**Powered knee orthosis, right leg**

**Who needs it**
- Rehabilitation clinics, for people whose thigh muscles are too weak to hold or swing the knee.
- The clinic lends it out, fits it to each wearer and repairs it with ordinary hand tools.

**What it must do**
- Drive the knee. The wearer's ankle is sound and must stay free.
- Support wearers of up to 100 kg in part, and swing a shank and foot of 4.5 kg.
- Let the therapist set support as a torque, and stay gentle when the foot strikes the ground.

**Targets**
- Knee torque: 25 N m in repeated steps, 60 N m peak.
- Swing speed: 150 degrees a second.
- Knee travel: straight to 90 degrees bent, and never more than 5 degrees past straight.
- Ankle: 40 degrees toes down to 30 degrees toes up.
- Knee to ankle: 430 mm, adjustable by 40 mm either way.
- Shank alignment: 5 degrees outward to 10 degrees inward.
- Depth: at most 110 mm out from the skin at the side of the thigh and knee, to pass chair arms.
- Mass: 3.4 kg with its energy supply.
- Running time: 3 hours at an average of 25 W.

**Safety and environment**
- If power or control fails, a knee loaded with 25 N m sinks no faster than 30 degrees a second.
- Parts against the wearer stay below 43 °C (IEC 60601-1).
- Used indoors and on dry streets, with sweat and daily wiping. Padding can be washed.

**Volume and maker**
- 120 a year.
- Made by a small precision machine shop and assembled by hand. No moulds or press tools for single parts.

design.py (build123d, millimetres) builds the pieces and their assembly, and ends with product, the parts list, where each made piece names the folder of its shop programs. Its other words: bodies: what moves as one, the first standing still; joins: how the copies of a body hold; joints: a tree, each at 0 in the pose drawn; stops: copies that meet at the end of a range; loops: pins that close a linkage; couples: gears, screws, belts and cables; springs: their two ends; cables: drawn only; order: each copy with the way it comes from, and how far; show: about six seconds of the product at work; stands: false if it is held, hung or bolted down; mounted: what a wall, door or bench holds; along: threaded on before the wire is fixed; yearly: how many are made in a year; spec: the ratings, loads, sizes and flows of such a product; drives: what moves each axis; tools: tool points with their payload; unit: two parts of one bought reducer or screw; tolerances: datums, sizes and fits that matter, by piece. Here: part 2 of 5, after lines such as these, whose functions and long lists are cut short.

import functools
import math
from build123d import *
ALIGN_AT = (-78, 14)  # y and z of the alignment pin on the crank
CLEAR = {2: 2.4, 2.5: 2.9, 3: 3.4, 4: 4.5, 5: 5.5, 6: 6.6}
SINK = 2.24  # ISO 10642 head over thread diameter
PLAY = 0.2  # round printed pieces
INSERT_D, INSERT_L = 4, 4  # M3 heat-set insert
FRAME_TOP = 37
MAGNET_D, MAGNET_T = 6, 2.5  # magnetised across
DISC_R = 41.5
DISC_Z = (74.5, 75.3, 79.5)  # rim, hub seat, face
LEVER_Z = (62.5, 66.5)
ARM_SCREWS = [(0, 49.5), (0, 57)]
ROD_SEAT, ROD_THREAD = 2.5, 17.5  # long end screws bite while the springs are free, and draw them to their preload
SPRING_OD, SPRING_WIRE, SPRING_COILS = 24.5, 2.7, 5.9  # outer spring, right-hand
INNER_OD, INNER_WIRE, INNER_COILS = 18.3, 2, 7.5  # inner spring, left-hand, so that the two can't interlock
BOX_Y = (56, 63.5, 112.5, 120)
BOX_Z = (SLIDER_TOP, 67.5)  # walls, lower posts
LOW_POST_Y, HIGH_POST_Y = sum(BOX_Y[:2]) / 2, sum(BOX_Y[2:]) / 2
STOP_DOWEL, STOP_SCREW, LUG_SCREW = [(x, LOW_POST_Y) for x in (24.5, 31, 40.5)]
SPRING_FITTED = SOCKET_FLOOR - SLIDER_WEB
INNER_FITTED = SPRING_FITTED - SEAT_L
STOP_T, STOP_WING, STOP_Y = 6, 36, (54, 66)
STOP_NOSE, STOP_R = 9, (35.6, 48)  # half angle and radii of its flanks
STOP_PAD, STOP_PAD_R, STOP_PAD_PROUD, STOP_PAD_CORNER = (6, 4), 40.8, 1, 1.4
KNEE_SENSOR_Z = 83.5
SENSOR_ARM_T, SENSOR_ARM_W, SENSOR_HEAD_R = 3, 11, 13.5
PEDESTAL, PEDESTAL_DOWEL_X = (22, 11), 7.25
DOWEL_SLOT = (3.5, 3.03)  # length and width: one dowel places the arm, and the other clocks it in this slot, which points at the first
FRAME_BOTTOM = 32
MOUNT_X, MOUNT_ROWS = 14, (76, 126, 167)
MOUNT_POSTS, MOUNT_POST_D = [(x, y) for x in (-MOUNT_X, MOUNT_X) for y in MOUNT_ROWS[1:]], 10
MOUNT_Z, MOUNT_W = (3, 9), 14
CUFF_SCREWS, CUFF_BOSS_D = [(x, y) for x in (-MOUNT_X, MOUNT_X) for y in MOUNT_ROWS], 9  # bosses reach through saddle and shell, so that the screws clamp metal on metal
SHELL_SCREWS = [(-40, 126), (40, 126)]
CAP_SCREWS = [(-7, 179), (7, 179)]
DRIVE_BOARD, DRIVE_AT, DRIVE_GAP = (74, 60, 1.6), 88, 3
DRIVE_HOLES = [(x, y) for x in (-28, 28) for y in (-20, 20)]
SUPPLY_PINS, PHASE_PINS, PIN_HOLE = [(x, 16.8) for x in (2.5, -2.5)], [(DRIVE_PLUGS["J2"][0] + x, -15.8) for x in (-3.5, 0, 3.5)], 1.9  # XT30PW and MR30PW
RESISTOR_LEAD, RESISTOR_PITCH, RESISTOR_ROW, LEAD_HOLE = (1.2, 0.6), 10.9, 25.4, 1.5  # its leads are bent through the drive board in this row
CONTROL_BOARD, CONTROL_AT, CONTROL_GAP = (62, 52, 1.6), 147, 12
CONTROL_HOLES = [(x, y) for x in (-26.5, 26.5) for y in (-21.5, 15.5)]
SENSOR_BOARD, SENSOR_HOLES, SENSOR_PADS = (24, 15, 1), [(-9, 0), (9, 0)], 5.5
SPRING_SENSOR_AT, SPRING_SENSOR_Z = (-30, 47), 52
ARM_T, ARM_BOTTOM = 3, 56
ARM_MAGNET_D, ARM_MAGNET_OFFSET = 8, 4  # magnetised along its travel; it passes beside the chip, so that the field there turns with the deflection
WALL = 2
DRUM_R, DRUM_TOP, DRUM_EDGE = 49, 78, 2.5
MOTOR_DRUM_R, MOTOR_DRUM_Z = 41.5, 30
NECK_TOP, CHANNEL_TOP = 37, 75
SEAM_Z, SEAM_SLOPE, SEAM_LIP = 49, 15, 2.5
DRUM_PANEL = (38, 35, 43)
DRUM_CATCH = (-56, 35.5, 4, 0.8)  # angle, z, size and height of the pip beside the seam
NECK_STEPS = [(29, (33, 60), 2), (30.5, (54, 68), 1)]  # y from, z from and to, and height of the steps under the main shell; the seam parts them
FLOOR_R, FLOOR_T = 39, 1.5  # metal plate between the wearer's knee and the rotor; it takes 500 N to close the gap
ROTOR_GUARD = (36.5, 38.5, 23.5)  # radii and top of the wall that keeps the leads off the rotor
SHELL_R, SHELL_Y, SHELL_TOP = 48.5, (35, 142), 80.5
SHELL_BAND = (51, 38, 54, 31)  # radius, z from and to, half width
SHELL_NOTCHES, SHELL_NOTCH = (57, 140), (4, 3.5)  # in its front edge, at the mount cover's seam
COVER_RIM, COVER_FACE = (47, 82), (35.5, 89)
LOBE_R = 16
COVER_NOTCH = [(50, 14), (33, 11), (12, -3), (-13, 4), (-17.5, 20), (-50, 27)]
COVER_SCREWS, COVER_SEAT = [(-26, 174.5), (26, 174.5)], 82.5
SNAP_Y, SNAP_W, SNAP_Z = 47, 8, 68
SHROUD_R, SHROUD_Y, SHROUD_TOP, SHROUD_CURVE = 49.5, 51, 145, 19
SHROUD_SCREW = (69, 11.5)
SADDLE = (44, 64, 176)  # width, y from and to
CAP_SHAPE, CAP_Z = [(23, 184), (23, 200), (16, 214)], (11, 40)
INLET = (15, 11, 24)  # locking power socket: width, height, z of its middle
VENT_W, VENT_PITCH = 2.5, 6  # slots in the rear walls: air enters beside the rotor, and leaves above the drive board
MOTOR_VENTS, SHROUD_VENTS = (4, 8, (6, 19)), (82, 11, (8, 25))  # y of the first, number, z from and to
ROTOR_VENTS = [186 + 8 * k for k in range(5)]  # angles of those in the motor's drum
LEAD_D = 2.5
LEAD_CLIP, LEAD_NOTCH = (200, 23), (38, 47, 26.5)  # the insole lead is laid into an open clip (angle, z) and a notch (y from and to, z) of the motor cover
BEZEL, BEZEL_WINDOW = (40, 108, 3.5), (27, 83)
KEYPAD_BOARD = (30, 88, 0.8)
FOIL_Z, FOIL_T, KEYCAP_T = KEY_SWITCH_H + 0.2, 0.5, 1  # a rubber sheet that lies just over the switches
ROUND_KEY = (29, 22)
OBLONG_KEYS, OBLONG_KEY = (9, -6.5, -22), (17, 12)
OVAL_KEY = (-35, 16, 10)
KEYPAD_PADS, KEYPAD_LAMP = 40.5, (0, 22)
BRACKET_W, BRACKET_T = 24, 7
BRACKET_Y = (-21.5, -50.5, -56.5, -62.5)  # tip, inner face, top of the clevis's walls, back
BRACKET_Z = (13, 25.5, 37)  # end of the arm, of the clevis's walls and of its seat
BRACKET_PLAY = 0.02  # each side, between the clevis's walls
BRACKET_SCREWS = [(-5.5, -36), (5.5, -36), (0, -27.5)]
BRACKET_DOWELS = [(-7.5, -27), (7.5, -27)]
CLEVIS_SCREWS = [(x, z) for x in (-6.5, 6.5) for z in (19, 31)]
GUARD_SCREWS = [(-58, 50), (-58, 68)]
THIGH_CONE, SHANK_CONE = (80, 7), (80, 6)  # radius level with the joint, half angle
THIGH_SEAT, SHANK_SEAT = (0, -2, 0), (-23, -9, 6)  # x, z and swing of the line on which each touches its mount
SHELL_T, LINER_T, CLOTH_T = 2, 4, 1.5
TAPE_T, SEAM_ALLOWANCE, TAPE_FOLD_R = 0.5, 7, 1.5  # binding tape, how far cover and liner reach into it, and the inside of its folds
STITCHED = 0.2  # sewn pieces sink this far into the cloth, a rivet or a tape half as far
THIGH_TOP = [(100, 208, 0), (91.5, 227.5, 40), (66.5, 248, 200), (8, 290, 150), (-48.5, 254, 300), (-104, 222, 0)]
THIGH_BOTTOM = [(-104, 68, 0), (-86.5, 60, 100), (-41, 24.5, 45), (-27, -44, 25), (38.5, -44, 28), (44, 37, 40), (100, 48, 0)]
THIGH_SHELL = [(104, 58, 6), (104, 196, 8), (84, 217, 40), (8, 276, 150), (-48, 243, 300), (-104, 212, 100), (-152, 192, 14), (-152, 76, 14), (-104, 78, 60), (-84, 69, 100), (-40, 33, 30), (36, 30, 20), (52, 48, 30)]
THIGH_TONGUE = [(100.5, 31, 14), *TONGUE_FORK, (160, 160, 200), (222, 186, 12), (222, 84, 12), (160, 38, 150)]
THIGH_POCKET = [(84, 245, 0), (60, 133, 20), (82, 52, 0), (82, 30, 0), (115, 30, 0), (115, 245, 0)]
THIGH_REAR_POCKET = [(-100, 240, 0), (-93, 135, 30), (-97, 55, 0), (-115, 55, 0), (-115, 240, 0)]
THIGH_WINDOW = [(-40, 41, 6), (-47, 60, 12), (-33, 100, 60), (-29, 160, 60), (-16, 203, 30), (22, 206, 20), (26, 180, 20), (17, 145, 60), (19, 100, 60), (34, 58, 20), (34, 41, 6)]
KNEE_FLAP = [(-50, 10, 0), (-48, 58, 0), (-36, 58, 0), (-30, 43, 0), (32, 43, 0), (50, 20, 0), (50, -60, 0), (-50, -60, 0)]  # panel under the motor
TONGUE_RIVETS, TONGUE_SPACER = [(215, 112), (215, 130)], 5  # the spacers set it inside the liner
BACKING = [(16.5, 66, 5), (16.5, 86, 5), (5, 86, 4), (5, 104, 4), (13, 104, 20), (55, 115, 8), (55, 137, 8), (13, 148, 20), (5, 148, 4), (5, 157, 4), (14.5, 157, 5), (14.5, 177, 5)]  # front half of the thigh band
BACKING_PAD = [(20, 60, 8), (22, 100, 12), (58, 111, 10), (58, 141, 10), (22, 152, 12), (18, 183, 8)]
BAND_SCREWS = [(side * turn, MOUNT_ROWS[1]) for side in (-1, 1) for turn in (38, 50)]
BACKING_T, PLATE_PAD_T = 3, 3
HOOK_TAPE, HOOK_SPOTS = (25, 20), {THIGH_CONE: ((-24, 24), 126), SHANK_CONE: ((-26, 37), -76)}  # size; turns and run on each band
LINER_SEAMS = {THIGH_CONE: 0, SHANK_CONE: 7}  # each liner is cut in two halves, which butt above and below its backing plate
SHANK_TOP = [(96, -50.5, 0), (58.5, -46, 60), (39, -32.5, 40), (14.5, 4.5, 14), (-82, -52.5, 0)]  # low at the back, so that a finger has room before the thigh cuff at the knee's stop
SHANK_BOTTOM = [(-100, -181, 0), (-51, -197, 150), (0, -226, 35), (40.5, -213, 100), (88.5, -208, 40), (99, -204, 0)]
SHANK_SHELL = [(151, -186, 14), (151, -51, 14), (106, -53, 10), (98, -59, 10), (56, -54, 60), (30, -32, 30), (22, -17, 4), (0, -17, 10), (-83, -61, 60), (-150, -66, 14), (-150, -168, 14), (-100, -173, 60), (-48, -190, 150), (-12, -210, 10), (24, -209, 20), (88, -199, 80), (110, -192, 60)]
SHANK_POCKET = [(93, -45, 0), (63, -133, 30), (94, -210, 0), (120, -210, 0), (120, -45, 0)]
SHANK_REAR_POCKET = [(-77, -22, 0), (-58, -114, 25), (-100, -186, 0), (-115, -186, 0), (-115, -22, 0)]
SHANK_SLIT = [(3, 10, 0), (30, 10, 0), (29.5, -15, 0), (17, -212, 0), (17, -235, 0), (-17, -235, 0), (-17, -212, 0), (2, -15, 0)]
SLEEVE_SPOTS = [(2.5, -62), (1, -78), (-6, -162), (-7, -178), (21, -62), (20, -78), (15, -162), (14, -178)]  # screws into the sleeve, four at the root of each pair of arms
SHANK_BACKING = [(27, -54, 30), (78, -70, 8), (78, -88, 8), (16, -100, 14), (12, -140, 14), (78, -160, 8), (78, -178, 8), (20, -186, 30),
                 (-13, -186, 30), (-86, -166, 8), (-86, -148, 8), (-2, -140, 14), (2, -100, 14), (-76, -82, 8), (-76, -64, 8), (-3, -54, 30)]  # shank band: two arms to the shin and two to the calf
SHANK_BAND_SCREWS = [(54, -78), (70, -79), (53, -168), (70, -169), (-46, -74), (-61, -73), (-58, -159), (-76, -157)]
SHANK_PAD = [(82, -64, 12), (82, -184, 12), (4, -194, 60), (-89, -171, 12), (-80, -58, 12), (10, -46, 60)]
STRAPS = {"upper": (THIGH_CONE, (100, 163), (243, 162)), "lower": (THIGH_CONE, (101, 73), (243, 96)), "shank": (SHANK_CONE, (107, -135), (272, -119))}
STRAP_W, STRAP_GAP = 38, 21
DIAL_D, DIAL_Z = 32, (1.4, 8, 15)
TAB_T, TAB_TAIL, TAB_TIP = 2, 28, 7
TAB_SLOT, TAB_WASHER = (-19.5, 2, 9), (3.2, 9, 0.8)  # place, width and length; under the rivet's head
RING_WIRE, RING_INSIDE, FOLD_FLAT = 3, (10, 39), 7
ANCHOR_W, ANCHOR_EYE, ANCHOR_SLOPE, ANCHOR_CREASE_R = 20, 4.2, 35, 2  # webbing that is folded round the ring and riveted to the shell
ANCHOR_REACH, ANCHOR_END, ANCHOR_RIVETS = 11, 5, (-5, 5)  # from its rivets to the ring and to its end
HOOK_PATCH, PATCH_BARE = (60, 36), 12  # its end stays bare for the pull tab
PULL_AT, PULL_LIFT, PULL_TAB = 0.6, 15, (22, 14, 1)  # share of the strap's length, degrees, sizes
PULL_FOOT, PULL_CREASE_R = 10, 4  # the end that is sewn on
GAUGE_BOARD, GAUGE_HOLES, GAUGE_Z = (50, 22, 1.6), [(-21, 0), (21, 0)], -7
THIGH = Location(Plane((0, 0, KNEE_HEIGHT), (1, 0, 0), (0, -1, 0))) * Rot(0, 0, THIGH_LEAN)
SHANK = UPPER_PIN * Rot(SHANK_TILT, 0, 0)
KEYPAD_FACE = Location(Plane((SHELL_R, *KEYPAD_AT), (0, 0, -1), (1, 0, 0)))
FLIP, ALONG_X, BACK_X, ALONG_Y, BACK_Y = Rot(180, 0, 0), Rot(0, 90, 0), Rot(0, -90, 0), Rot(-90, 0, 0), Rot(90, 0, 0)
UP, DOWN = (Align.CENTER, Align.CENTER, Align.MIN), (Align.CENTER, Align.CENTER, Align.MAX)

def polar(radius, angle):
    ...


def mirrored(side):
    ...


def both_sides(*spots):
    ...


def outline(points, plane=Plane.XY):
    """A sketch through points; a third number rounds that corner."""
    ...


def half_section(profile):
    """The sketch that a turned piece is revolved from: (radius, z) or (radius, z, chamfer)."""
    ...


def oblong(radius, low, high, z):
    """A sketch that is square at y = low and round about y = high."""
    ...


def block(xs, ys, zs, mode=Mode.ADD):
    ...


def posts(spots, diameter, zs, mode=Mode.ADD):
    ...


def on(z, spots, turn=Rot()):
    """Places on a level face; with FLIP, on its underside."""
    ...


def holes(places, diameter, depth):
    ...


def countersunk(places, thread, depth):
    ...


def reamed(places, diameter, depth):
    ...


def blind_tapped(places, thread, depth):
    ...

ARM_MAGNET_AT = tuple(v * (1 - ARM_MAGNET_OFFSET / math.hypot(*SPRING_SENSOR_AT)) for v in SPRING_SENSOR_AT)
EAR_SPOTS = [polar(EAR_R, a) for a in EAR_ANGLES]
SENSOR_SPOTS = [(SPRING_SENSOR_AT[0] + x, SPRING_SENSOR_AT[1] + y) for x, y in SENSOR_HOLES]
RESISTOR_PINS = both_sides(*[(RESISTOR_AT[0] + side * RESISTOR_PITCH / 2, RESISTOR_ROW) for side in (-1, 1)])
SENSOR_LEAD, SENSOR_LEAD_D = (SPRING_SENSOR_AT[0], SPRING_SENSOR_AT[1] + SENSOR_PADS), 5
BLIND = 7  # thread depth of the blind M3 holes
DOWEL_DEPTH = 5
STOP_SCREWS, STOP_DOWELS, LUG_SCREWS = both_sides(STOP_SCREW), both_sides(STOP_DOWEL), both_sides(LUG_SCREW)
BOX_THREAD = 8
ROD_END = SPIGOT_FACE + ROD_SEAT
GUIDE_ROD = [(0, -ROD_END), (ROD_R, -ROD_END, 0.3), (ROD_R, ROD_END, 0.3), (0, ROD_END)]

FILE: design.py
def make_guide_rod():
    with BuildPart() as rod:
        revolve(half_section(GUIDE_ROD), Axis.Z)
        blind_tapped([turn * Pos(0, 0, ROD_END) for turn in (Rot(), FLIP)], 3, ROD_THREAD)
    return rod.part


def coil(outer, wire, fitted):
    with BuildPart() as spring:
        Cylinder(outer / 2, fitted, align=UP)
        Cylinder(outer / 2 - wire, fitted, align=UP, mode=Mode.SUBTRACT)
    return spring.part


def make_spring():
    return coil(SPRING_OD, SPRING_WIRE, SPRING_FITTED)


def make_inner_spring():
    return coil(INNER_OD, INNER_WIRE, INNER_FITTED)


STOP_TOP = BOX_Z[1] + STOP_T
PEDESTAL_AT = (0, LOW_POST_Y)
PEDESTAL_DOWELS = both_sides((PEDESTAL_DOWEL_X, LOW_POST_Y))
ARM_HOLE_AT, ARM_SLOT_AT = PEDESTAL_DOWELS
PAD_SEATS = [Rot(0, 0, -side * STOP_NOSE) * Pos(0, STOP_PAD_R) * Rot(0, 0, -side * 90) * Pos(0, STOP_PAD_PROUD - STOP_PAD[1]) for side in (1, -1)]  # y points out of the pocket


def pad_plan(grow):
    half = STOP_PAD[0] / 2 + grow
    return outline(mirrored([(half, 0, STOP_PAD_CORNER), (half, STOP_PAD[1])]))


def make_stop_bridge():
    tip, root = (polar(radius, 90 - STOP_NOSE) for radius in STOP_R)
    with BuildPart() as bridge:
        with BuildSketch(Plane.XY.offset(BOX_Z[1])):
            add(outline(mirrored([tip, (*root, 3.2), (20, STOP_Y[0], 6), (STOP_WING, STOP_Y[0], 3), (STOP_WING, STOP_Y[1], 3)])))
            with Locations(*PAD_SEATS):
                add(pad_plan(0), mode=Mode.SUBTRACT)
        extrude(amount=STOP_T)
        with BuildSketch(Plane.XY.offset(STOP_TOP)):
            with Locations(PEDESTAL_AT):
                RectangleRounded(*PEDESTAL, 3)
        extrude(amount=KNEE_SENSOR_Z - STOP_TOP)
        countersunk(on(STOP_TOP, STOP_SCREWS), 4, STOP_T)
        reamed(on(STOP_TOP, STOP_DOWELS), 3, STOP_T)
        reamed(on(KNEE_SENSOR_Z, PEDESTAL_DOWELS), 3, DOWEL_DEPTH + 1)
        blind_tapped(on(KNEE_SENSOR_Z, [PEDESTAL_AT]), 4, BOX_THREAD + 1)
    return bridge.part


def make_stop_pad():
    with BuildPart() as pad:
        extrude(pad_plan(-0.05), amount=STOP_T, dir=(0, 0, 1))
    return pad.part


SENSOR_ARM_TOP = KNEE_SENSOR_Z + SENSOR_ARM_T


def make_sensor_arm():
    with BuildPart() as arm:
        with BuildSketch(Plane.XY.offset(KNEE_SENSOR_Z)):
            Circle(SENSOR_HEAD_R)
            with Locations((0, -4)):
                Rectangle(2 * SENSOR_HEAD_R, SENSOR_HEAD_R, align=(Align.CENTER, Align.MAX), mode=Mode.SUBTRACT)
            Rectangle(SENSOR_ARM_W, LOW_POST_Y, align=(Align.CENTER, Align.MIN))
            with Locations(PEDESTAL_AT):
                RectangleRounded(*PEDESTAL, 3)
            with Locations((0, SENSOR_PADS)):  # clears the ends of the board's wires
                SlotOverall(17.4, 3, mode=Mode.SUBTRACT)
            with Locations(ARM_SLOT_AT):
                SlotOverall(*DOWEL_SLOT, mode=Mode.SUBTRACT)
        extrude(amount=SENSOR_ARM_T)
        holes(on(SENSOR_ARM_TOP, SENSOR_HOLES), 2, SENSOR_ARM_T)
        holes(on(SENSOR_ARM_TOP, [ARM_HOLE_AT]), 3, SENSOR_ARM_T)
        countersunk(on(SENSOR_ARM_TOP, [PEDESTAL_AT]), 4, SENSOR_ARM_T)
    return arm.part


def make_magnet_arm():
    with BuildPart() as arm:
        with BuildSketch(Plane.XY.offset(LEVER_Z[0] - ARM_T)):
            with Locations((0, (ARM_SCREWS[0][1] + ARM_SCREWS[1][1]) / 2)):
                SlotCenterToCenter(ARM_SCREWS[1][1] - ARM_SCREWS[0][1], 8, rotation=90)
            SlotArc(Edge.make_three_point_arc(ARM_SCREWS[0], (-15, 48), ARM_MAGNET_AT), 6)
        extrude(amount=ARM_T)
        posts([ARM_MAGNET_AT], ARM_MAGNET_D + 2.6, (ARM_BOTTOM, LEVER_Z[0]))
        holes(on(ARM_BOTTOM, [ARM_MAGNET_AT], FLIP), ARM_MAGNET_D + PLAY, MAGNET_T)
        holes(on(LEVER_Z[0], ARM_SCREWS), CLEAR[3], ARM_T)
    return arm.part


def make_sensor_holder():
    with BuildPart() as holder:
        with BuildSketch(Plane.XY.offset(FRAME_TOP)):
            with Locations(SPRING_SENSOR_AT):
                SlotCenterToCenter(2 * SENSOR_HOLES[1][0], 6)
        extrude(amount=SPRING_SENSOR_Z - FRAME_TOP)
        posts([SENSOR_LEAD], SENSOR_LEAD_D - 2 * PLAY, (FRAME_BOTTOM - 0.5, FRAME_TOP + 3))  # bush for the lead, through the frame
        block((SENSOR_LEAD[0] - 2, SENSOR_LEAD[0] + 2), (SPRING_SENSOR_AT[1], SENSOR_LEAD[1]), (FRAME_TOP, FRAME_TOP + 3))
        holes(on(SPRING_SENSOR_Z, [SENSOR_LEAD]), 2.6, 30)
        holes(on(SPRING_SENSOR_Z, SENSOR_SPOTS), CLEAR[2], 20)
    return holder.part

MOUNT_THREAD, CUFF_THREAD_TO = 12, 6


def make_cuff_mount():
    with BuildPart() as mount:
        with BuildSketch(Plane.XY.offset(MOUNT_Z[0])) as foot:
            with Locations((0, MOUNT_ROWS[0])):
                Rectangle(MOUNT_W, MOUNT_ROWS[-1] - MOUNT_ROWS[0], align=(Align.CENTER, Align.MIN))
            with Locations(*[(0, y) for y in MOUNT_ROWS]):
                SlotCenterToCenter(2 * MOUNT_X, MOUNT_POST_D + 2)
            fillet([v for v in foot.vertices() if abs(abs(v.X) - MOUNT_W / 2) < 0.01 and MOUNT_ROWS[0] < v.Y < MOUNT_ROWS[-1]], 3.5)
        extrude(amount=MOUNT_Z[1] - MOUNT_Z[0])
        posts(MOUNT_POSTS, MOUNT_POST_D, (MOUNT_Z[1], FRAME_BOTTOM))
        posts(CUFF_SCREWS, CUFF_BOSS_D, (-10, MOUNT_Z[0]))
        add(cuff_solid(THIGH_CONE, THIGH_SEAT, -SHELL_T, (0, 200)), mode=Mode.SUBTRACT)  # the bosses end on the backing plate
        blind_tapped(on(FRAME_BOTTOM, MOUNT_POSTS), 5, MOUNT_THREAD)
        blind_tapped(on(-10, CUFF_SCREWS, FLIP), 4, CUFF_THREAD_TO + 10)
    return mount.part


# ---------------------------------------------------------------- boards

def bare_board(size, corner, spots, hole):
    with BuildPart() as board:
        with BuildSketch():
            RectangleRounded(size[0], size[1], corner)
            if spots:
                with Locations(*spots):
                    Circle(hole / 2, mode=Mode.SUBTRACT)
        extrude(amount=size[2])
    return board.part


BOARD_CORNER = 3


def make_drive_board():
    with BuildPart() as board:
        add(bare_board(DRIVE_BOARD, BOARD_CORNER, DRIVE_HOLES, 3.2))
        holes(on(DRIVE_BOARD[2], SUPPLY_PINS + PHASE_PINS), PIN_HOLE, DRIVE_BOARD[2])
        holes(on(DRIVE_BOARD[2], RESISTOR_PINS), LEAD_HOLE, DRIVE_BOARD[2])
    return board.part


def make_control_board():
    return bare_board(CONTROL_BOARD, BOARD_CORNER, CONTROL_HOLES, 3.2)


def make_sensor_board():
    return bare_board(SENSOR_BOARD, BOARD_CORNER, SENSOR_HOLES, 2.2)


def make_keypad_board():
    return bare_board(KEYPAD_BOARD, BOARD_CORNER, [], 0)


def make_gauge_board():
    return bare_board(GAUGE_BOARD, BOARD_CORNER, GAUGE_HOLES, 2.2)


# ---------------------------------------------------------------- cuffs: flat patterns laid on a cone

def cuff_frame(cone, seat):
    """The cone's axis (z) and outer side (x) in the frame of its link."""
    half = math.radians(cone[1])
    outward, axis = Vector(0, math.sin(half), math.cos(half)), Vector(0, math.cos(half), -math.sin(half))
    return Pos(seat[0], 0, seat[1]) * Rot(0, 0, seat[2]) * Location(Plane(-outward * cone[0], outward, axis))


THIGH_CUFF, SHANK_CUFF = THIGH * cuff_frame(THIGH_CONE, THIGH_SEAT), SHANK * cuff_frame(SHANK_CONE, SHANK_SEAT)


def unrolled(cone, turn, run):
    """A place on the shell's outer face in the flat pattern, whose origin is the cone's tip."""
    sine = math.sin(math.radians(cone[1]))
    return polar(run + cone[0] / sine, 90 - turn * sine)


def rolled(cone, x, y):
    sine = math.sin(math.radians(cone[1]))
    return math.degrees(math.atan2(x, y)) / sine, math.hypot(x, y) - cone[0] / sine


def on_cone(cone, turn, run, lift=0):
    """A place on the cuff, lift above the shell: z outward, y up the leg."""
    return Rot(0, 0, turn) * Pos(cone[0], 0, 0) * Rot(0, cone[1], 0) * Pos(lift, 0, run) * Location(Plane.YZ)


def pattern(cone, corners):
    return outline([(*unrolled(cone, turn, run), radius) for turn, run, radius in corners])


def across_rim(cone, corners, pitch=5):
    """Planes square to a rim of the cuff, with x out of the cuff."""
    with BuildLine() as line:
        Polyline(*[unrolled(cone, turn, run) for turn, run, _ in corners])
        for turn, run, radius in corners[1:-1]:
            fillet(line.vertices().sort_by_distance(unrolled(cone, turn, run))[0], radius)
    rim, planes = line.wire(), []
    count = int(rim.length / pitch)
    for share in (k / count for k in range(count + 1)):
        here, ahead = [on_cone(cone, *rolled(cone, p.X, p.Y)) for p in (rim @ share, rim @ share + (rim % share) * 0.01)]
        planes.append(Plane(here.position, here.z_axis.direction, ahead.position - here.position))
    return planes


def cone_band(cone, low, thickness, runs, turn=0):
    """The section of a layer of the cuff, at that angle."""
    corners = [on_cone(cone, 0, run, lift).position for run, lift in ((runs[0], low), (runs[0], low + thickness), (runs[1], low + thickness), (runs[1], low))]
    return outline([(p.X, p.Z) for p in corners], Plane.XZ.rotated((0, 0, turn)))


def wrapped(cone, low, thickness, flat):
    """A layer of the cuff: a revolved band, trimmed square to its faces along the flat pattern."""
    face = flat.faces().sort_by(SortBy.AREA)[-1]
    turns, runs = zip(*[rolled(cone, p.X, p.Y) for edge in face.edges() for p in edge.positions([k / 8 for k in range(9)])])
    with BuildPart() as layer:
        revolve(cone_band(cone, low, thickness, (min(runs) - 5, max(runs) + 5), min(turns) - 3), Axis.Z, max(turns) - min(turns) + 6)
    pieces = [layer.part.solid()]
    for wire in (face.outer_wire(), *face.inner_wires()):
        knife = []
        for edge in wire.edges():
            count = 5 + int(edge.length / 8)
            steps = [k / count for k in range(count + 1)]
            places = [rolled(cone, p.X, p.Y) for p in edge.positions(steps)]
            knife.append(Face.make_surface_from_curves(*[Edge.make_spline([on_cone(cone, *p, lift).position for p in places], parameters=steps) for lift in (low - 1, low + thickness + 1)]))
        inside = next(p for edge in face.outer_wire().edges() for side in (0.8, -0.8) if face.is_inside(p := edge @ 0.5 + (edge % 0.5).cross(Vector(0, 0, side))))
        seed = on_cone(cone, *rolled(cone, inside.X, inside.Y), low + thickness / 2).position
        pieces = [s for s in pieces[0].split(Shell(knife), keep=Keep.ALL) if s.is_inside(seed)]
    return pieces[0]


def cuff_layer(cone, low, thickness, flat, spots=(), hole=0):
    with BuildPart() as layer:
        add(wrapped(cone, low, thickness, flat))
        if spots:
            holes([on_cone(cone, turn, run, low + thickness + 1) for turn, run in spots], hole, thickness + 2)
    return layer.part


def cuff_solid(cone, seat, lift, runs):
    """All that lies inside the cuff, in the frame of its link: saddles are cut with it."""
    rims = [on_cone(cone, 0, run, lift).position for run in runs]
    with BuildPart() as solid:
        revolve(outline([(0, rims[0].Z), (-rims[0].X, rims[0].Z), (-rims[1].X, rims[1].Z), (0, rims[1].Z)], Plane.XZ), Axis.Z)
    return cuff_frame(cone, seat) * solid.part


def cloth(cone, top, bottom, cuts=()):
    """The pattern of a liner or cover, with the seam allowance that lies in the bindings."""
    with BuildSketch() as flat:
        add(pattern(cone, top + bottom))
        for cut in cuts:
            add(cut, mode=Mode.SUBTRACT)
    return flat.sketch


def strap_line(name):
    """The strap's frame in the flat pattern, from its dial toward its far end, and its length."""
    cone, dial, end = STRAPS[name]
    a, b = Vector(unrolled(cone, *dial)), Vector(unrolled(cone, *end))
    return Location(Plane(a, b - a, (0, 0, 1))), (b - a).length


def along_strap(name, distance, across=0):
    p = (strap_line(name)[0] * Pos(distance, across)).position
    return rolled(STRAPS[name][0], p.X, p.Y)


def on_strap(name, distance, lift):
    """A place on the strap's line, with x along it."""
    cone = STRAPS[name][0]
    (turn, run), (turn2, run2) = along_strap(name, distance), along_strap(name, distance + 1)
    here = on_cone(cone, turn, run, lift)
    return Location(Plane(here.position, on_cone(cone, turn2, run2, lift).position - here.position, here.z_axis.direction))


RING_SPAN = RING_INSIDE[0] + RING_WIRE
ANCHOR_BAR = (-ANCHOR_REACH, 0, CLOTH_T + ANCHOR_EYE / 2)


def strap_leaves(name):
    """Where the strap leaves the cuff and runs straight on to its ring."""
    return on_strap(name, strap_line(name)[1] - FOLD_FLAT, 0)


def strap_fold(name):
    return strap_leaves(name) * Pos(FOLD_FLAT, 0, CLOTH_T + RING_WIRE / 2)


def anchor_at(name):
    """How far along the strap's line its anchor is riveted, so that the ring is taut between them."""
    distance, taut = strap_line(name)[1] + RING_SPAN + ANCHOR_REACH, RING_SPAN + (ANCHOR_EYE - RING_WIRE) / 2
    for _ in range(3):
        distance += taut - ((on_strap(name, distance, 0) * Pos(ANCHOR_BAR)).position - strap_fold(name).position).length
    return distance


def strap_holes(*names):
    return [spot for name in names for spot in (along_strap(name, -TAB_TAIL), *[along_strap(name, anchor_at(name), y) for y in ANCHOR_RIVETS])]


def under_boss(x, y, lift):
    """The place on the thigh cuff that a boss of the cuff mount points at."""
    return math.degrees(math.asin(x / (THIGH_CONE[0] + y * math.sin(math.radians(THIGH_CONE[1])) + lift))), y


def cuff_screw_seat(x, y):
    """Inside the backing plate; the screws are parallel, so that one straight driver reaches them through the open side of the shell."""
    frame = cuff_frame(THIGH_CONE, THIGH_SEAT)
    return frame.inverse() * Pos(x, y, (frame * on_cone(THIGH_CONE, *under_boss(x, y, BACKING_LOW), BACKING_LOW)).position.Z) * FLIP


LINER_LOW, TONGUE_LOW = -SHELL_T - LINER_T, -2 * SHELL_T - TONGUE_SPACER - 0.1
BACKING_LOW, PLATE_PAD_LOW = -SHELL_T - BACKING_T, LINER_LOW - PLATE_PAD_T
BACKING_SEATS = [cuff_screw_seat(*spot) for spot in CUFF_SCREWS]
BAND_SEATS = [on_cone(THIGH_CONE, *spot) for spot in BAND_SCREWS]
SHANK_BAND_SEATS = [on_cone(SHANK_CONE, *spot) for spot in SHANK_BAND_SCREWS]
SLEEVE_SEATS = [on_cone(SHANK_CONE, *spot, BACKING_LOW) * FLIP for spot in SLEEVE_SPOTS]


def liner_cuts(cone, plate):
    """The liner is cut away round a backing plate, and along its seam."""
    with BuildSketch() as window:
        add(pattern(cone, plate))
        offset(amount=1)
    return [window.sketch, pattern(cone, [(LINER_SEAMS[cone] + turn, run, 0) for turn, run in ((-0.1, -300), (0.1, -300), (0.1, 300), (-0.1, 300))])]


def panel_of(flat, side):
    """One of the two panels that the cuts leave: 0 at the rear, 1 at the front."""
    return flat.faces().sort_by(SortBy.AREA)[-2:].sort_by(Axis.X)[side]


def sink_cutter(thread, depth):
    """A clearance hole with its countersink, which runs out 1 above a curved face."""
    head, hole = SINK * thread / 2, CLEAR[thread] / 2
    with BuildPart() as cutter:
        with BuildSketch(Plane.XZ):
            with BuildLine():
                Polyline((head + 1, 1), (0, 1), (0, -depth), (hole, -depth), (hole, hole - head))
                Spline((hole, hole - head), (head + 1, 1))
            make_face()
        revolve(axis=Axis.Z)
    return cutter.part


def cuff_sinks(seats, thread, depth):
    with Locations(*seats):
        add(sink_cutter(thread, depth), mode=Mode.SUBTRACT)


def thigh_panel(cuts, flap):
    """The panel of the thigh cuff's cloth that lies under the motor, or the rest of it."""
    with BuildSketch() as panel:
        add(cloth(THIGH_CONE, THIGH_TOP, THIGH_BOTTOM, cuts))
        add(pattern(THIGH_CONE, KNEE_FLAP), mode=Mode.INTERSECT if flap else Mode.SUBTRACT)
    return panel.sketch


def make_thigh_shell():
    with BuildPart() as shell:
        add(cuff_layer(THIGH_CONE, -SHELL_T, SHELL_T, pattern(THIGH_CONE, THIGH_SHELL), strap_holes("upper", "lower") + TONGUE_RIVETS, 3.2))
        holes([on_cone(THIGH_CONE, *under_boss(*spot, -SHELL_T / 2), 1) for spot in CUFF_SCREWS], CUFF_BOSS_D + 0.6, SHELL_T + 2)
        cuff_sinks(BAND_SEATS, 3, SHELL_T + 1)
    return shell.part


def make_thigh_tongue():
    return cuff_layer(THIGH_CONE, TONGUE_LOW, SHELL_T, pattern(THIGH_CONE, THIGH_TONGUE), TONGUE_RIVETS, 3.2)


def make_backing_plate():
    """The thigh band: it takes the drive's reaction from the cuff mount a third of the way round the thigh."""
    with BuildPart() as plate:
        add(cuff_layer(THIGH_CONE, BACKING_LOW, BACKING_T, pattern(THIGH_CONE, mirrored(BACKING)), BAND_SCREWS, 3))
        cuff_sinks(BACKING_SEATS, 4, BACKING_T + 2)
    return plate.part


def make_plate_pad():
    """Keeps the backing plate off the thigh. It is sewn along one side, and lifts for the screws that take the cuff off."""
    return cuff_layer(THIGH_CONE, PLATE_PAD_LOW, PLATE_PAD_T, pattern(THIGH_CONE, mirrored(BACKING_PAD)))


def thigh_liner(side):
    return cuff_layer(THIGH_CONE, LINER_LOW, LINER_T, panel_of(thigh_panel(liner_cuts(THIGH_CONE, mirrored(BACKING)), flap=False), side))


def make_thigh_front_liner():
    return thigh_liner(1)


def make_thigh_rear_liner():
    return thigh_liner(0)


def make_knee_pad():
    return cuff_layer(THIGH_CONE, LINER_LOW, LINER_T, thigh_panel([], flap=True))


def thigh_cover(flap):
    return cuff_layer(THIGH_CONE, 0, CLOTH_T, thigh_panel([pattern(THIGH_CONE, cut) for cut in (THIGH_POCKET, THIGH_REAR_POCKET, THIGH_WINDOW)], flap))


def make_thigh_cover():
    return thigh_cover(flap=False)


def make_knee_cover():
    return thigh_cover(flap=True)


def binding(cone, rim):
    """Tape, folded over the rims of cover and liner and stitched through both, so that they make a pocket for the shell."""
    with BuildSketch() as section:  # x out of the cuff, y toward the fold
        for grow, mode in ((TAPE_T, Mode.ADD), (0, Mode.SUBTRACT)):
            low, high, fold, radius = LINER_LOW + STITCHED / 2 - grow, CLOTH_T - STITCHED / 2 + grow, TAPE_T + grow, TAPE_FOLD_R + grow
            add(outline([(low, -SEAM_ALLOWANCE), (high, -SEAM_ALLOWANCE), (high, fold, radius), (low, fold, radius)]), mode=mode)
    with BuildPart() as tape:
        loft([plane * section.sketch for plane in across_rim(cone, rim)])
    return tape.part


def hook_tape(cone):
    """Self-adhesive, on a band; the pad's looped back grips it."""
    with BuildSketch() as flat:
        with Locations(unrolled(cone, 0, HOOK_SPOTS[cone][1])):
            Rectangle(*HOOK_TAPE)
    return cuff_layer(cone, LINER_LOW, BACKING_LOW - LINER_LOW, flat.sketch)


def make_thigh_hook_tape():
    return hook_tape(THIGH_CONE)


def make_shank_hook_tape():
    return hook_tape(SHANK_CONE)


def make_thigh_top_binding():
    return binding(THIGH_CONE, THIGH_TOP)


def make_thigh_bottom_binding():
    return binding(THIGH_CONE, THIGH_BOTTOM)


def make_shank_shell():
    with BuildPart() as shell:
        add(cuff_layer(SHANK_CONE, -SHELL_T, SHELL_T, pattern(SHANK_CONE, SHANK_SHELL), strap_holes("shank") + SLEEVE_SPOTS, 3.2))
        cuff_sinks(SHANK_BAND_SEATS, 3, SHELL_T + 1)
    return shell.part


def make_shank_plate():
    """The shank band: it clamps the shell to the sleeve, and takes the drive's force from there round to shin and calf."""
    with BuildPart() as plate:
        add(cuff_layer(SHANK_CONE, BACKING_LOW, BACKING_T, pattern(SHANK_CONE, SHANK_BACKING), SHANK_BAND_SCREWS, 3))
        cuff_sinks(SLEEVE_SEATS, 3, BACKING_T + 1)
    return plate.part


def make_shank_pad():
    """Keeps the band off the leg. It is sewn along one side, and lifts as the plate pad does."""
    return cuff_layer(SHANK_CONE, PLATE_PAD_LOW, PLATE_PAD_T, pattern(SHANK_CONE, SHANK_PAD))


def shank_liner(side):
    return cuff_layer(SHANK_CONE, LINER_LOW, LINER_T, panel_of(cloth(SHANK_CONE, SHANK_TOP, SHANK_BOTTOM, liner_cuts(SHANK_CONE, SHANK_BACKING)), side))


def make_shank_front_liner():
    return shank_liner(1)


def make_shank_rear_liner():
    return shank_liner(0)


def shank_cover(side):
    cuts = [pattern(SHANK_CONE, cut) for cut in (SHANK_POCKET, SHANK_REAR_POCKET, SHANK_SLIT)]
    return cuff_layer(SHANK_CONE, 0, CLOTH_T, panel_of(cloth(SHANK_CONE, SHANK_TOP, SHANK_BOTTOM, cuts), side))


def make_shank_front_cover():
    return shank_cover(1)


def make_shank_rear_cover():
    return shank_cover(0)


def make_shank_top_binding():
    return binding(SHANK_CONE, SHANK_TOP)


def make_shank_bottom_binding():
    return binding(SHANK_CONE, SHANK_BOTTOM)


TAIL_LOW = CLOTH_T + RING_WIRE


def strap_piece(name, start, end, width):
    """A stretch of the strap's line in the flat pattern."""
    with BuildSketch() as flat:
        with Locations(strap_line(name)[0] * Pos((start + end) / 2, 0)):
            RectangleRounded(end - start, width, 3)
    return flat.sketch


def strap_layers(name):
    """What lies round the cuff: the strap, and its tail on top of it; and the plane at which both leave it."""
    cone, length = STRAPS[name][0], strap_line(name)[1]
    parting = Plane.XZ.rotated((0, 0, along_strap(name, length - FOLD_FLAT)[0]))
    layers = [wrapped(cone, low, CLOTH_T, strap_piece(name, start, length + 10, STRAP_W)) for low, start in ((0, STRAP_GAP), (TAIL_LOW, PULL_AT * length + PATCH_BARE))]
    return [split(layer, parting, Keep.TOP, mode=Mode.PRIVATE).solids().sort_by(SortBy.VOLUME)[-1] for layer in layers], parting


def strap(name):
    layers, parting = strap_layers(name)
    with BuildPart() as fold:
        with BuildSketch(strap_leaves(name) * Plane.XZ.location):
            with Locations((0, CLOTH_T + RING_WIRE / 2)):
                SlotCenterToCenter(2 * FOLD_FLAT, RING_WIRE + 2 * CLOTH_T)
                SlotCenterToCenter(2 * FOLD_FLAT, RING_WIRE, mode=Mode.SUBTRACT)
        extrude(amount=STRAP_W / 2, both=True)
        split(bisect_by=parting, keep=Keep.BOTTOM)
    with BuildPart() as band:
        add(fold.solid().fuse(*layers, tol=0.01))
    return band.part


def hook_patch(name):
    start = PULL_AT * strap_line(name)[1]
    return cuff_layer(STRAPS[name][0], CLOTH_T, RING_WIRE, strap_piece(name, start, start + HOOK_PATCH[0], HOOK_PATCH[1]))


def make_upper_hook_patch():
    return hook_patch("upper")


def make_lower_hook_patch():
    return hook_patch("lower")


def make_shank_hook_patch():
    return hook_patch("shank")


def make_upper_strap():
    return strap("upper")


def make_lower_strap():
    return strap("lower")


def make_shank_strap():
    return strap("shank")


def dial_tab(name):
    """The teardrop that a dial is sewn on, riveted to the shell at its tail."""
    lean = math.degrees(math.acos((DIAL_D / 2 - TAB_TIP) / TAB_TAIL))
    big, small = polar(DIAL_D / 2, 180 - lean), Vector(polar(TAB_TIP, 180 - lean)) - Vector(TAB_TAIL, 0)
    with BuildSketch() as flat:
        with BuildLine():
            ThreePointArc(big, (DIAL_D / 2, 0), (big[0], -big[1]))
            Line((big[0], -big[1]), (small.X, -small.Y))
            ThreePointArc((small.X, -small.Y), (-TAB_TAIL - TAB_TIP, 0), small)
            Line(small, big)
        make_face()
        with Locations((TAB_SLOT[0], 0)):
            RectangleRounded(*TAB_SLOT[1:], 0.8, mode=Mode.SUBTRACT)
    return cuff_layer(STRAPS[name][0], 0, TAB_T, strap_line(name)[0] * flat.sketch, [along_strap(name, -TAB_TAIL)], 3.2)


def make_upper_dial_tab():
    return dial_tab("upper")


def make_lower_dial_tab():
    return dial_tab("lower")


def make_shank_dial_tab():
    return dial_tab("shank")


def pull_flap():
    length, half, _ = PULL_TAB
    return outline([(0, -half), (length, -half / 2, 1), (0, half)])


def make_pull_tab():
    _, half, thickness = PULL_TAB
    crease = Axis((0, 0, thickness + PULL_CREASE_R), (0, -1, 0))
    with BuildPart() as tab:
        block((-PULL_FOOT, 0), (-half, half), (0, thickness))
        revolve(tab.faces().sort_by(Axis.X)[-1], crease, PULL_LIFT)
        extrude(pull_flap().rotate(crease, PULL_LIFT), amount=thickness, dir=Vector(0, 0, 1).rotate(Axis.Y, -PULL_LIFT))
    return tab.part


LACE_GUIDE = (7, 30, 4)
LACE_Y, LACE_Z = 9, 2.2
SEWING_FLANGE, STITCHES, STITCH_D = (9, 1.2), (-10, -5, 0, 5, 10), 2


def make_lace_guide():
    with BuildPart() as guide:
        with BuildSketch():
            RectangleRounded(LACE_GUIDE[0], LACE_GUIDE[1], 3)
        extrude(amount=LACE_GUIDE[2])
        chamfer(guide.edges().group_by(Axis.Z)[-1], 0.6)
        with BuildSketch():  # flange that is sewn on
            with Locations((SEWING_FLANGE[0] / 2, 0)):
                RectangleRounded(SEWING_FLANGE[0], LACE_GUIDE[1], 3)
            with Locations(*[(SEWING_FLANGE[0] - 2.5, y) for y in STITCHES]):
                Circle(STITCH_D / 2, mode=Mode.SUBTRACT)
        extrude(amount=SEWING_FLANGE[1])
        holes([Pos(LACE_GUIDE[0], y, LACE_Z) * ALONG_X for y in (-LACE_Y, LACE_Y)], 1.6, 2 * LACE_GUIDE[0])
    return guide.part


ANCHOR_R = (ANCHOR_EYE + CLOTH_T) / 2  # of the webbing's middle, round the ring
ANCHOR_CREASE = ANCHOR_CREASE_R + CLOTH_T / 2
ANCHOR_RAMP = (ANCHOR_R * (1 + polar(1, ANCHOR_SLOPE)[0]) - CLOTH_T - 0.1 - ANCHOR_CREASE * (1 - polar(1, ANCHOR_SLOPE)[0])) / polar(1, ANCHOR_SLOPE)[1]
ANCHOR_TOP = 2 * CLOTH_T + 0.1


def make_strap_anchor():
    with BuildPart() as anchor:
        with BuildSketch(Plane.XZ):
            with BuildLine():
                under = Line((ANCHOR_END, CLOTH_T / 2), (-ANCHOR_REACH, CLOTH_T / 2))
                eye = JernArc(under @ 1, under % 1, ANCHOR_R, -180 - ANCHOR_SLOPE)
                ramp = Line(eye @ 1, eye @ 1 + (eye % 1) * ANCHOR_RAMP)
                crease = JernArc(ramp @ 1, ramp % 1, ANCHOR_CREASE, ANCHOR_SLOPE)
                Line(crease @ 1, (ANCHOR_END, (crease @ 1).Y))
            trace(line_width=CLOTH_T)
        extrude(amount=ANCHOR_W / 2, both=True)
        holes(on(ANCHOR_TOP, [(0, y) for y in ANCHOR_RIVETS]), 3.2, ANCHOR_TOP)
    return anchor.part


# ---------------------------------------------------------------- covers of the actuator

SEAM = Plane((0, 0, SEAM_Z), (1, 0, 0), (0, *polar(1, 90 + SEAM_SLOPE)))
CLIP_R = MOTOR_DRUM_R + LEAD_D / 2 + PLAY


def drum_plan(inset, z, top=NECK_TOP):
    with BuildSketch(Plane.XY.offset(z)) as plan:
        Circle(DRUM_R - inset)
        Rectangle(2 * (MOTOR_DRUM_R - inset), top, align=(Align.CENTER, Align.MIN))
        with Locations((0, top)):
            Rectangle(2 * DRUM_R, DRUM_R, align=(Align.CENTER, Align.MIN), mode=Mode.SUBTRACT)
    return plan.sketch


def drum_panel():
    """A shallow recess across the seam at the bottom of the drum."""
    with BuildPart() as panel:
        posts([(0, 0)], 2 * DRUM_R + 2, DRUM_PANEL[1:])
        posts([(0, 0)], 2 * DRUM_R - 0.6, DRUM_PANEL[1:], Mode.SUBTRACT)
        block((-DRUM_PANEL[0] / 2, DRUM_PANEL[0] / 2), (-2 * DRUM_R, 0), DRUM_PANEL[1:], Mode.INTERSECT)
    return panel.part


def neck_steps(y, zs, height):
    block((-MOTOR_DRUM_R - height, MOTOR_DRUM_R + height), (y, SHELL_Y[0] - PLAY), zs)


def vents(planes, zs):
    """Upright slots through a wall; each plane lies on the wall's outside, with y along the knee's axis."""
    with BuildSketch(*planes) as slots:
        with Locations((0, sum(zs) / 2)):
            SlotOverall(zs[1] - zs[0], VENT_W, rotation=90)
    return slots.sketch


def rear_wall(x, first, count):
    return [Plane((-x, first + VENT_PITCH * k, 0), (0, -1, 0), (-1, 0, 0)) for k in range(count)]

def make_motor_cover():
    inner, (guard_in, guard_out, guard_top) = MOTOR_DRUM_R - WALL, ROTOR_GUARD
    with BuildPart() as lip:
        extrude(drum_plan(WALL / 2 + 0.2, MOTOR_DRUM_Z), amount=DRUM_TOP)
        split(bisect_by=SEAM.offset(SEAM_LIP), keep=Keep.BOTTOM)
    with BuildPart() as cover:
        extrude(drum_plan(0, MOTOR_DRUM_Z), amount=DRUM_TOP)
        neck_steps(*NECK_STEPS[0])
        split(bisect_by=SEAM, keep=Keep.BOTTOM)
        add(lip.part)
        extrude(drum_plan(WALL, FRAME_BOTTOM, NECK_TOP + 1), amount=DRUM_TOP, mode=Mode.SUBTRACT)
        extrude(Rot(0, 0, 180) * oblong(MOTOR_DRUM_R, -CHANNEL_TOP, 0, 0), amount=MOTOR_DRUM_Z, dir=(0, 0, 1))
        chamfer([e for e in cover.edges().group_by(Axis.Z)[0] if e.center().Y < CHANNEL_TOP - 1], 1)
        extrude(Rot(0, 0, 180) * oblong(inner, -CHANNEL_TOP, 0, WALL), amount=FRAME_BOTTOM - WALL, dir=(0, 0, 1), mode=Mode.SUBTRACT)
        posts([(0, 0)], 2 * inner + WALL, (WALL, FLOOR_T + WALL))  # ledge for the metal floor
        with BuildSketch(Plane.XY.offset(WALL)):  # wall between the rotor and the leads
            Circle(guard_out)
            with Locations((0, 8)):
                Rectangle(2 * inner, inner, align=(Align.CENTER, Align.MIN), mode=Mode.INTERSECT)
        extrude(amount=guard_top - WALL)
        posts([(0, 0)], 2 * guard_in, (0, guard_top), Mode.SUBTRACT)
        posts([(0, 0)], 2 * (FLOOR_R + PLAY), (0, FLOOR_T), Mode.SUBTRACT)
        block((-SADDLE[0] / 2 - 1, SADDLE[0] / 2 + 1), (SADDLE[1] - 1, CHANNEL_TOP), (0, WALL), Mode.SUBTRACT)
        holes(on(FRAME_BOTTOM, EAR_SPOTS), CLEAR[2.5], WALL)
        for side, turn in ((1, ALONG_X), (-1, BACK_X)):  # bosses for the mount cover's screws
            with Locations(Pos(side * MOTOR_DRUM_R, *SHROUD_SCREW) * turn):
                Cylinder(4, INSERT_L + 1.5, align=DOWN)
            holes([Pos(side * MOTOR_DRUM_R, *SHROUD_SCREW) * turn], INSERT_D, INSERT_L + 1.5)
        with BuildSketch(Plane.XZ.rotated((0, 0, LEAD_CLIP[0]))):  # clip and notch for the insole lead
            with Locations((CLIP_R, LEAD_CLIP[1])):
                Rectangle(LEAD_D + 2, LEAD_D + 3)
                Circle(LEAD_D / 2 + 0.1, mode=Mode.SUBTRACT)
                Rectangle(LEAD_D, LEAD_D - 0.5, align=(Align.MIN, Align.CENTER), mode=Mode.SUBTRACT)
        extrude(amount=3, both=True)
        block((-MOTOR_DRUM_R, -inner), LEAD_NOTCH[:2], (LEAD_NOTCH[2], MOTOR_DRUM_Z), Mode.SUBTRACT)
        round_wall = [Plane(polar(MOTOR_DRUM_R, a), polar(1, a + 90), polar(1, a)) for a in ROTOR_VENTS]
        extrude(vents([*rear_wall(MOTOR_DRUM_R, *MOTOR_VENTS[:2]), *round_wall], MOTOR_VENTS[2]), amount=-WALL - 0.4, mode=Mode.SUBTRACT)
        angle, z, size, height = DRUM_CATCH
        with Locations(Rot(0, 0, angle) * Pos(DRUM_R, 0, z)):
            Box(2 * height, size, size)
        add(drum_panel(), mode=Mode.SUBTRACT)
    return cover.part


def make_motor_floor():
    with BuildPart() as floor:
        Cylinder(FLOOR_R, FLOOR_T, align=UP)
    return floor.part


def make_drum_cover():
    with BuildPart() as rebate:
        extrude(drum_plan(WALL / 2 + 0.05, MOTOR_DRUM_Z, NECK_TOP + 1), amount=DRUM_TOP)
        split(bisect_by=SEAM.offset(SEAM_LIP + PLAY), keep=Keep.BOTTOM)
    with BuildPart() as cover:
        extrude(drum_plan(0, MOTOR_DRUM_Z), amount=DRUM_TOP - MOTOR_DRUM_Z)
        chamfer(cover.edges().group_by(Axis.Z)[-1].filter_by(lambda e: e.center().Y < NECK_TOP - 1), DRUM_EDGE)
        neck_steps(*NECK_STEPS[1])
        extrude(drum_plan(WALL, MOTOR_DRUM_Z, NECK_TOP + 1), amount=DRUM_TOP - DRUM_EDGE - MOTOR_DRUM_Z, mode=Mode.SUBTRACT)
        for side in (-1, 1):  # arms that are screwed to the spring walls
            block((side * (MOTOR_DRUM_R - WALL), side * MOTOR_DRUM_R), (NECK_TOP, BOX_Y[0] - 1), (BOX_Z[1], DRUM_TOP - DRUM_EDGE))
            block((side * (LUG_SCREW[0] - 4), side * (LUG_SCREW[0] + 3)), (NECK_TOP + 8, BOX_Y[1]), (BOX_Z[1], BOX_Z[1] + WALL))
        split(bisect_by=SEAM, keep=Keep.TOP)
        add(rebate.part, mode=Mode.SUBTRACT)
        holes(on(DRUM_TOP, [(0, 0)]), 2 * DISC_R + 1, DRUM_EDGE + 1)
        holes(on(DRUM_TOP, LUG_SCREWS), CLEAR[3], 20)
        add(drum_panel(), mode=Mode.SUBTRACT)
    return cover.part


def cap_plan(grow, z):
    return outline(mirrored([(x + grow, y + grow * (k > 0), 3 * (k > 0)) for k, (x, y) in enumerate(CAP_SHAPE)]), Plane.XY.offset(z))


def make_main_shell():
    inner, (low, high) = SHELL_R - WALL, SHELL_Y
    band_r, band_low, band_high, band_half = SHELL_BAND
    with BuildPart() as shell:
        extrude(oblong(band_r, high + 10, high + 11, band_low).moved(Pos(0, -11)), amount=band_high - band_low, dir=(0, 0, 1))
        block((-band_half, band_half), (high, high + 2 * band_r), (band_low, band_high), Mode.INTERSECT)
        extrude(oblong(SHELL_R, low, high, MOTOR_DRUM_Z), amount=SHELL_TOP - MOTOR_DRUM_Z, dir=(0, 0, 1))
        extrude(oblong(inner, low + WALL, high, MOTOR_DRUM_Z), amount=SHELL_TOP - MOTOR_DRUM_Z, dir=(0, 0, 1), mode=Mode.SUBTRACT)
        block((-MOTOR_DRUM_R - PLAY, MOTOR_DRUM_R + PLAY), (low, low + WALL), (MOTOR_DRUM_Z, SHELL_TOP), Mode.SUBTRACT)
        block((-CAP_SHAPE[0][0] - PLAY, CAP_SHAPE[0][0] + PLAY), (high, high + 2 * band_r), (MOTOR_DRUM_Z, CAP_Z[1] + PLAY), Mode.SUBTRACT)
        for spots, zs in ((LUG_SCREWS, (BOX_Z[1] + WALL, BOX_Z[1] + 2 * WALL)), (SHELL_SCREWS, (FRAME_TOP, CAP_Z[1]))):
            for x, y in spots:
                block((x - math.copysign(4, x), math.copysign(inner, x)), (y - 4, y + 4), zs)
            posts(spots, CLEAR[3], zs, Mode.SUBTRACT)
        posts(COVER_SCREWS, 10.5, (SHELL_TOP - 9, SHELL_TOP))
        holes(on(SHELL_TOP, COVER_SCREWS), INSERT_D, 9)
        for side in (-1, 1):  # ledges for the outer cover's catches
            ledge = [(inner, SNAP_Z + 2.3), (inner - 1, SNAP_Z + 3.3), (inner - 1, SNAP_Z + 4.5), (inner, SNAP_Z + 6)]
            extrude(outline([(side * x, z) for x, z in ledge], Plane.XZ.offset(-SNAP_Y)), amount=SNAP_W / 2 + 1, both=True)
        with BuildSketch(KEYPAD_FACE):
            RectangleRounded(KEYPAD_BOARD[0] + 2 * PLAY, KEYPAD_BOARD[1] + 2 * PLAY, BOARD_CORNER)
        extrude(amount=-KEYPAD_BOARD[2], mode=Mode.SUBTRACT)
        with BuildSketch(KEYPAD_FACE):
            with Locations((0, KEYPAD_PADS)):
                SlotOverall(24, 5)
        extrude(amount=-WALL, mode=Mode.SUBTRACT)
        for y in SHELL_NOTCHES:
            block((SHELL_R - WALL / 2, SHELL_R), (y - SHELL_NOTCH[0] / 2, y + SHELL_NOTCH[0] / 2), (MOTOR_DRUM_Z, MOTOR_DRUM_Z + SHELL_NOTCH[1]), Mode.SUBTRACT)
    return shell.part


def cover_plan(inset):
    """The outer cover seen from outside: a notch for the crank each side of the lobe over the knee sensor."""
    with BuildSketch(Plane.XY.offset(SHELL_TOP)) as plan:
        Polygon(*reversed([(50, 200), *[(x, y + inset * 1.2) for x, y in COVER_NOTCH[:2]], *[(x - math.copysign(inset, x), y + inset) for x, y in COVER_NOTCH[2:5]], (COVER_NOTCH[5][0], COVER_NOTCH[5][1] + inset), (-50, 200)]), align=None)
        Circle(LOBE_R - inset)
    return plan.sketch


def make_outer_cover():
    (rim_r, rim_z), (face_r, face_z), low, high = COVER_RIM, COVER_FACE, -2 * LOBE_R, SHELL_Y[1]
    inner = SHELL_R - WALL
    with BuildPart() as room:
        loft([oblong(rim_r - WALL, low, high, SHELL_TOP), oblong(face_r - 0.5, low, high, face_z - WALL)], ruled=True)
        extrude(cover_plan(1.5), amount=face_z, mode=Mode.INTERSECT)
    with BuildPart() as cover:
        loft([oblong(rim_r, low, high, SHELL_TOP), oblong(rim_r, low, high, rim_z), oblong(face_r, low, high, face_z)], ruled=True)
        extrude(cover_plan(0), amount=face_z, mode=Mode.INTERSECT)
        add(room.part, mode=Mode.SUBTRACT)
        posts(COVER_SCREWS, 9, (SHELL_TOP, COVER_SEAT + 0.5))
        holes(on(face_z, COVER_SCREWS), 6.4, face_z - COVER_SEAT)
        holes(on(face_z, COVER_SCREWS), CLEAR[3], face_z - SHELL_TOP)
        for side in (-1, 1):  # catches, ramped both ways so that the cover pulls off
            arm = [(inner - 2.6, rim_z + 1), (inner - 2.6, SNAP_Z), (inner - 1.2, SNAP_Z), (inner - 0.2, SNAP_Z + 2), (inner - 0.2, SNAP_Z + 2.4), (inner - 1.2, SNAP_Z + 3.4), (inner - 1.2, rim_z + 0.5)]
            extrude(outline([(side * x, z) for x, z in arm], Plane.XZ.offset(-SNAP_Y)), amount=SNAP_W / 2, both=True)
            block((side * (inner - 2), side * (inner - PLAY)), (BOX_Y[1] + 6, high - 22), (SHELL_TOP - 2.5, rim_z))  # lips
    return cover.part


def make_mount_cover():
    inner, high, floor = SHROUD_R - WALL, SHROUD_TOP, MOUNT_Z[0]
    with BuildPart() as cover:
        extrude(oblong(SHROUD_R, SHROUD_Y, high, floor), amount=MOTOR_DRUM_Z - floor, dir=(0, 0, 1))
        fillet(cover.edges().filter_by(Axis.X).group_by(Axis.Y)[0].sort_by(Axis.Z)[-1], SHROUD_CURVE)
        chamfer(cover.faces().sort_by(Axis.Z)[0].edges().filter_by(lambda e: e.center().Y > SHROUD_Y + 1), 1.2)
        extrude(oblong(inner, CHANNEL_TOP + WALL, high, floor + WALL), amount=MOTOR_DRUM_Z, dir=(0, 0, 1), mode=Mode.SUBTRACT)
        block((-MOTOR_DRUM_R - 0.05, MOTOR_DRUM_R + 0.05), (SHROUD_Y, CHANNEL_TOP + PLAY), (floor, MOTOR_DRUM_Z), Mode.SUBTRACT)
        block((-MOTOR_DRUM_R - 0.05, MOTOR_DRUM_R + 0.05), (SHROUD_Y, CHANNEL_TOP + WALL), (floor + WALL, MOTOR_DRUM_Z), Mode.SUBTRACT)
        block((-SADDLE[0] / 2, SADDLE[0] / 2), SADDLE[1:], (-10, floor + 1))  # saddle on the cuff's shell
        block((-SADDLE[0] / 2 + 1, SADDLE[0] / 2 - 1), (SADDLE[1], SADDLE[2] - 1.5), (floor, floor + WALL), Mode.SUBTRACT)
        add(cuff_solid(THIGH_CONE, THIGH_SEAT, 0, (0, 200)), mode=Mode.SUBTRACT)
        block((-CAP_SHAPE[0][0] - PLAY, CAP_SHAPE[0][0] + PLAY), (high, high + 2 * SHROUD_R), (CAP_Z[0] - PLAY, MOTOR_DRUM_Z), Mode.SUBTRACT)
        holes(on(floor, CUFF_SCREWS), CUFF_BOSS_D + 2 * PLAY, 10)
        for low, top in zip(MOUNT_ROWS, MOUNT_ROWS[1:]):  # windows between the bosses
            block((4 - SADDLE[0] / 2, SADDLE[0] / 2 - 4), (low + 8, top - 8), (-10, floor), Mode.SUBTRACT)
        extrude(vents(rear_wall(SHROUD_R, *SHROUD_VENTS[:2]), SHROUD_VENTS[2]), amount=-WALL, mode=Mode.SUBTRACT)
        countersunk([Pos(side * SHROUD_R, *SHROUD_SCREW) * turn for side, turn in ((1, ALONG_X), (-1, BACK_X))], 3, 10)
    return cover.part


def make_cable_cap():
    top, (width, height, middle) = CAP_SHAPE[-1][1], INLET
    with BuildPart() as cap:
        extrude(cap_plan(0, CAP_Z[0]), amount=CAP_Z[1] - CAP_Z[0], dir=(0, 0, 1))
        extrude(cap_plan(-WALL, CAP_Z[0] + WALL), amount=CAP_Z[1] - CAP_Z[0] - 2 * WALL, dir=(0, 0, 1), mode=Mode.SUBTRACT)
        block((-12, 12), (CAP_SCREWS[0][1] - 4, CAP_SHAPE[0][1] + 1), (FRAME_TOP, CAP_Z[1]))  # tongue on the frame
        holes(on(CAP_Z[1], CAP_SCREWS), CLEAR[3], 5)
        block((-width / 2 - 0.1, width / 2 + 0.1), (top - WALL, top), (middle - height / 2 - 0.1, middle + height / 2 + 0.1), Mode.SUBTRACT)
    return cap.part


def make_keypad_bezel():
    with BuildPart() as bezel:
        with BuildSketch():
            RectangleRounded(BEZEL[0], BEZEL[1], 4)
            RectangleRounded(*BEZEL_WINDOW, 4, mode=Mode.SUBTRACT)
        extrude(amount=BEZEL[2])
        with BuildSketch():
            RectangleRounded(KEYPAD_BOARD[0] + 1.4, KEYPAD_BOARD[1] + 1.4, 3.5)
        extrude(amount=FOIL_Z + FOIL_T, mode=Mode.SUBTRACT)
    return bezel.part


def make_keypad_foil():
    with BuildPart() as foil:
        with BuildSketch():
            RectangleRounded(KEYPAD_BOARD[0] + 1, KEYPAD_BOARD[1] + 1, 3.5)
            with Locations(KEYPAD_LAMP):  # lets the lamp light the round key
                Circle(1.5, mode=Mode.SUBTRACT)
        extrude(amount=FOIL_T)
    return foil.part


def make_round_key():
    with BuildPart() as key:
        Cylinder(ROUND_KEY[1] / 2, KEYCAP_T, align=UP)
    return key.part


def make_oblong_key():
    with BuildPart() as key:
        with BuildSketch():
            RectangleRounded(*OBLONG_KEY, 1.5)
        extrude(amount=KEYCAP_T)
    return key.part


def make_oval_key():
    with BuildPart() as key:
        with BuildSketch():
            SlotOverall(*OVAL_KEY[1:])
        extrude(amount=KEYCAP_T)
    return key.part


# ---------------------------------------------------------------- offset bracket, shank bar and foot

BRACKET_TOP = DISC_Z[2] + BRACKET_T
CLEVIS_WALLS, CLEVIS_SEAT = (y - ALIGN_AT[0] for y in BRACKET_Y[2:])
CLEVIS_SPOTS = [(x, z - ALIGN_AT[1]) for x, z in CLEVIS_SCREWS]
CLEVIS_CHANNEL = BRACKET_W / 2 + BRACKET_PLAY


def make_offset_bracket():
    tip, inner, _, back = BRACKET_Y
    side = [(tip, DISC_Z[2]), (inner, DISC_Z[2], 3.2), (inner, BRACKET_Z[0], 1), (back, BRACKET_Z[0]), (back, BRACKET_TOP, 8), (tip, BRACKET_TOP, 1)]
    with BuildPart() as bracket:
        extrude(outline(side, Plane.YZ), amount=BRACKET_W / 2, both=True)
        countersunk(on(BRACKET_TOP, BRACKET_SCREWS), 4, BRACKET_T)
        holes(on(BRACKET_TOP, BRACKET_DOWELS), 4, BRACKET_T)
        countersunk([Pos(x, inner, z) * ALONG_Y for x, z in CLEVIS_SCREWS], 4, inner - back)
        blind_tapped([Pos(-BRACKET_W / 2, y, z) * BACK_X for y, z in GUARD_SCREWS], 3, BLIND)
    return bracket.part
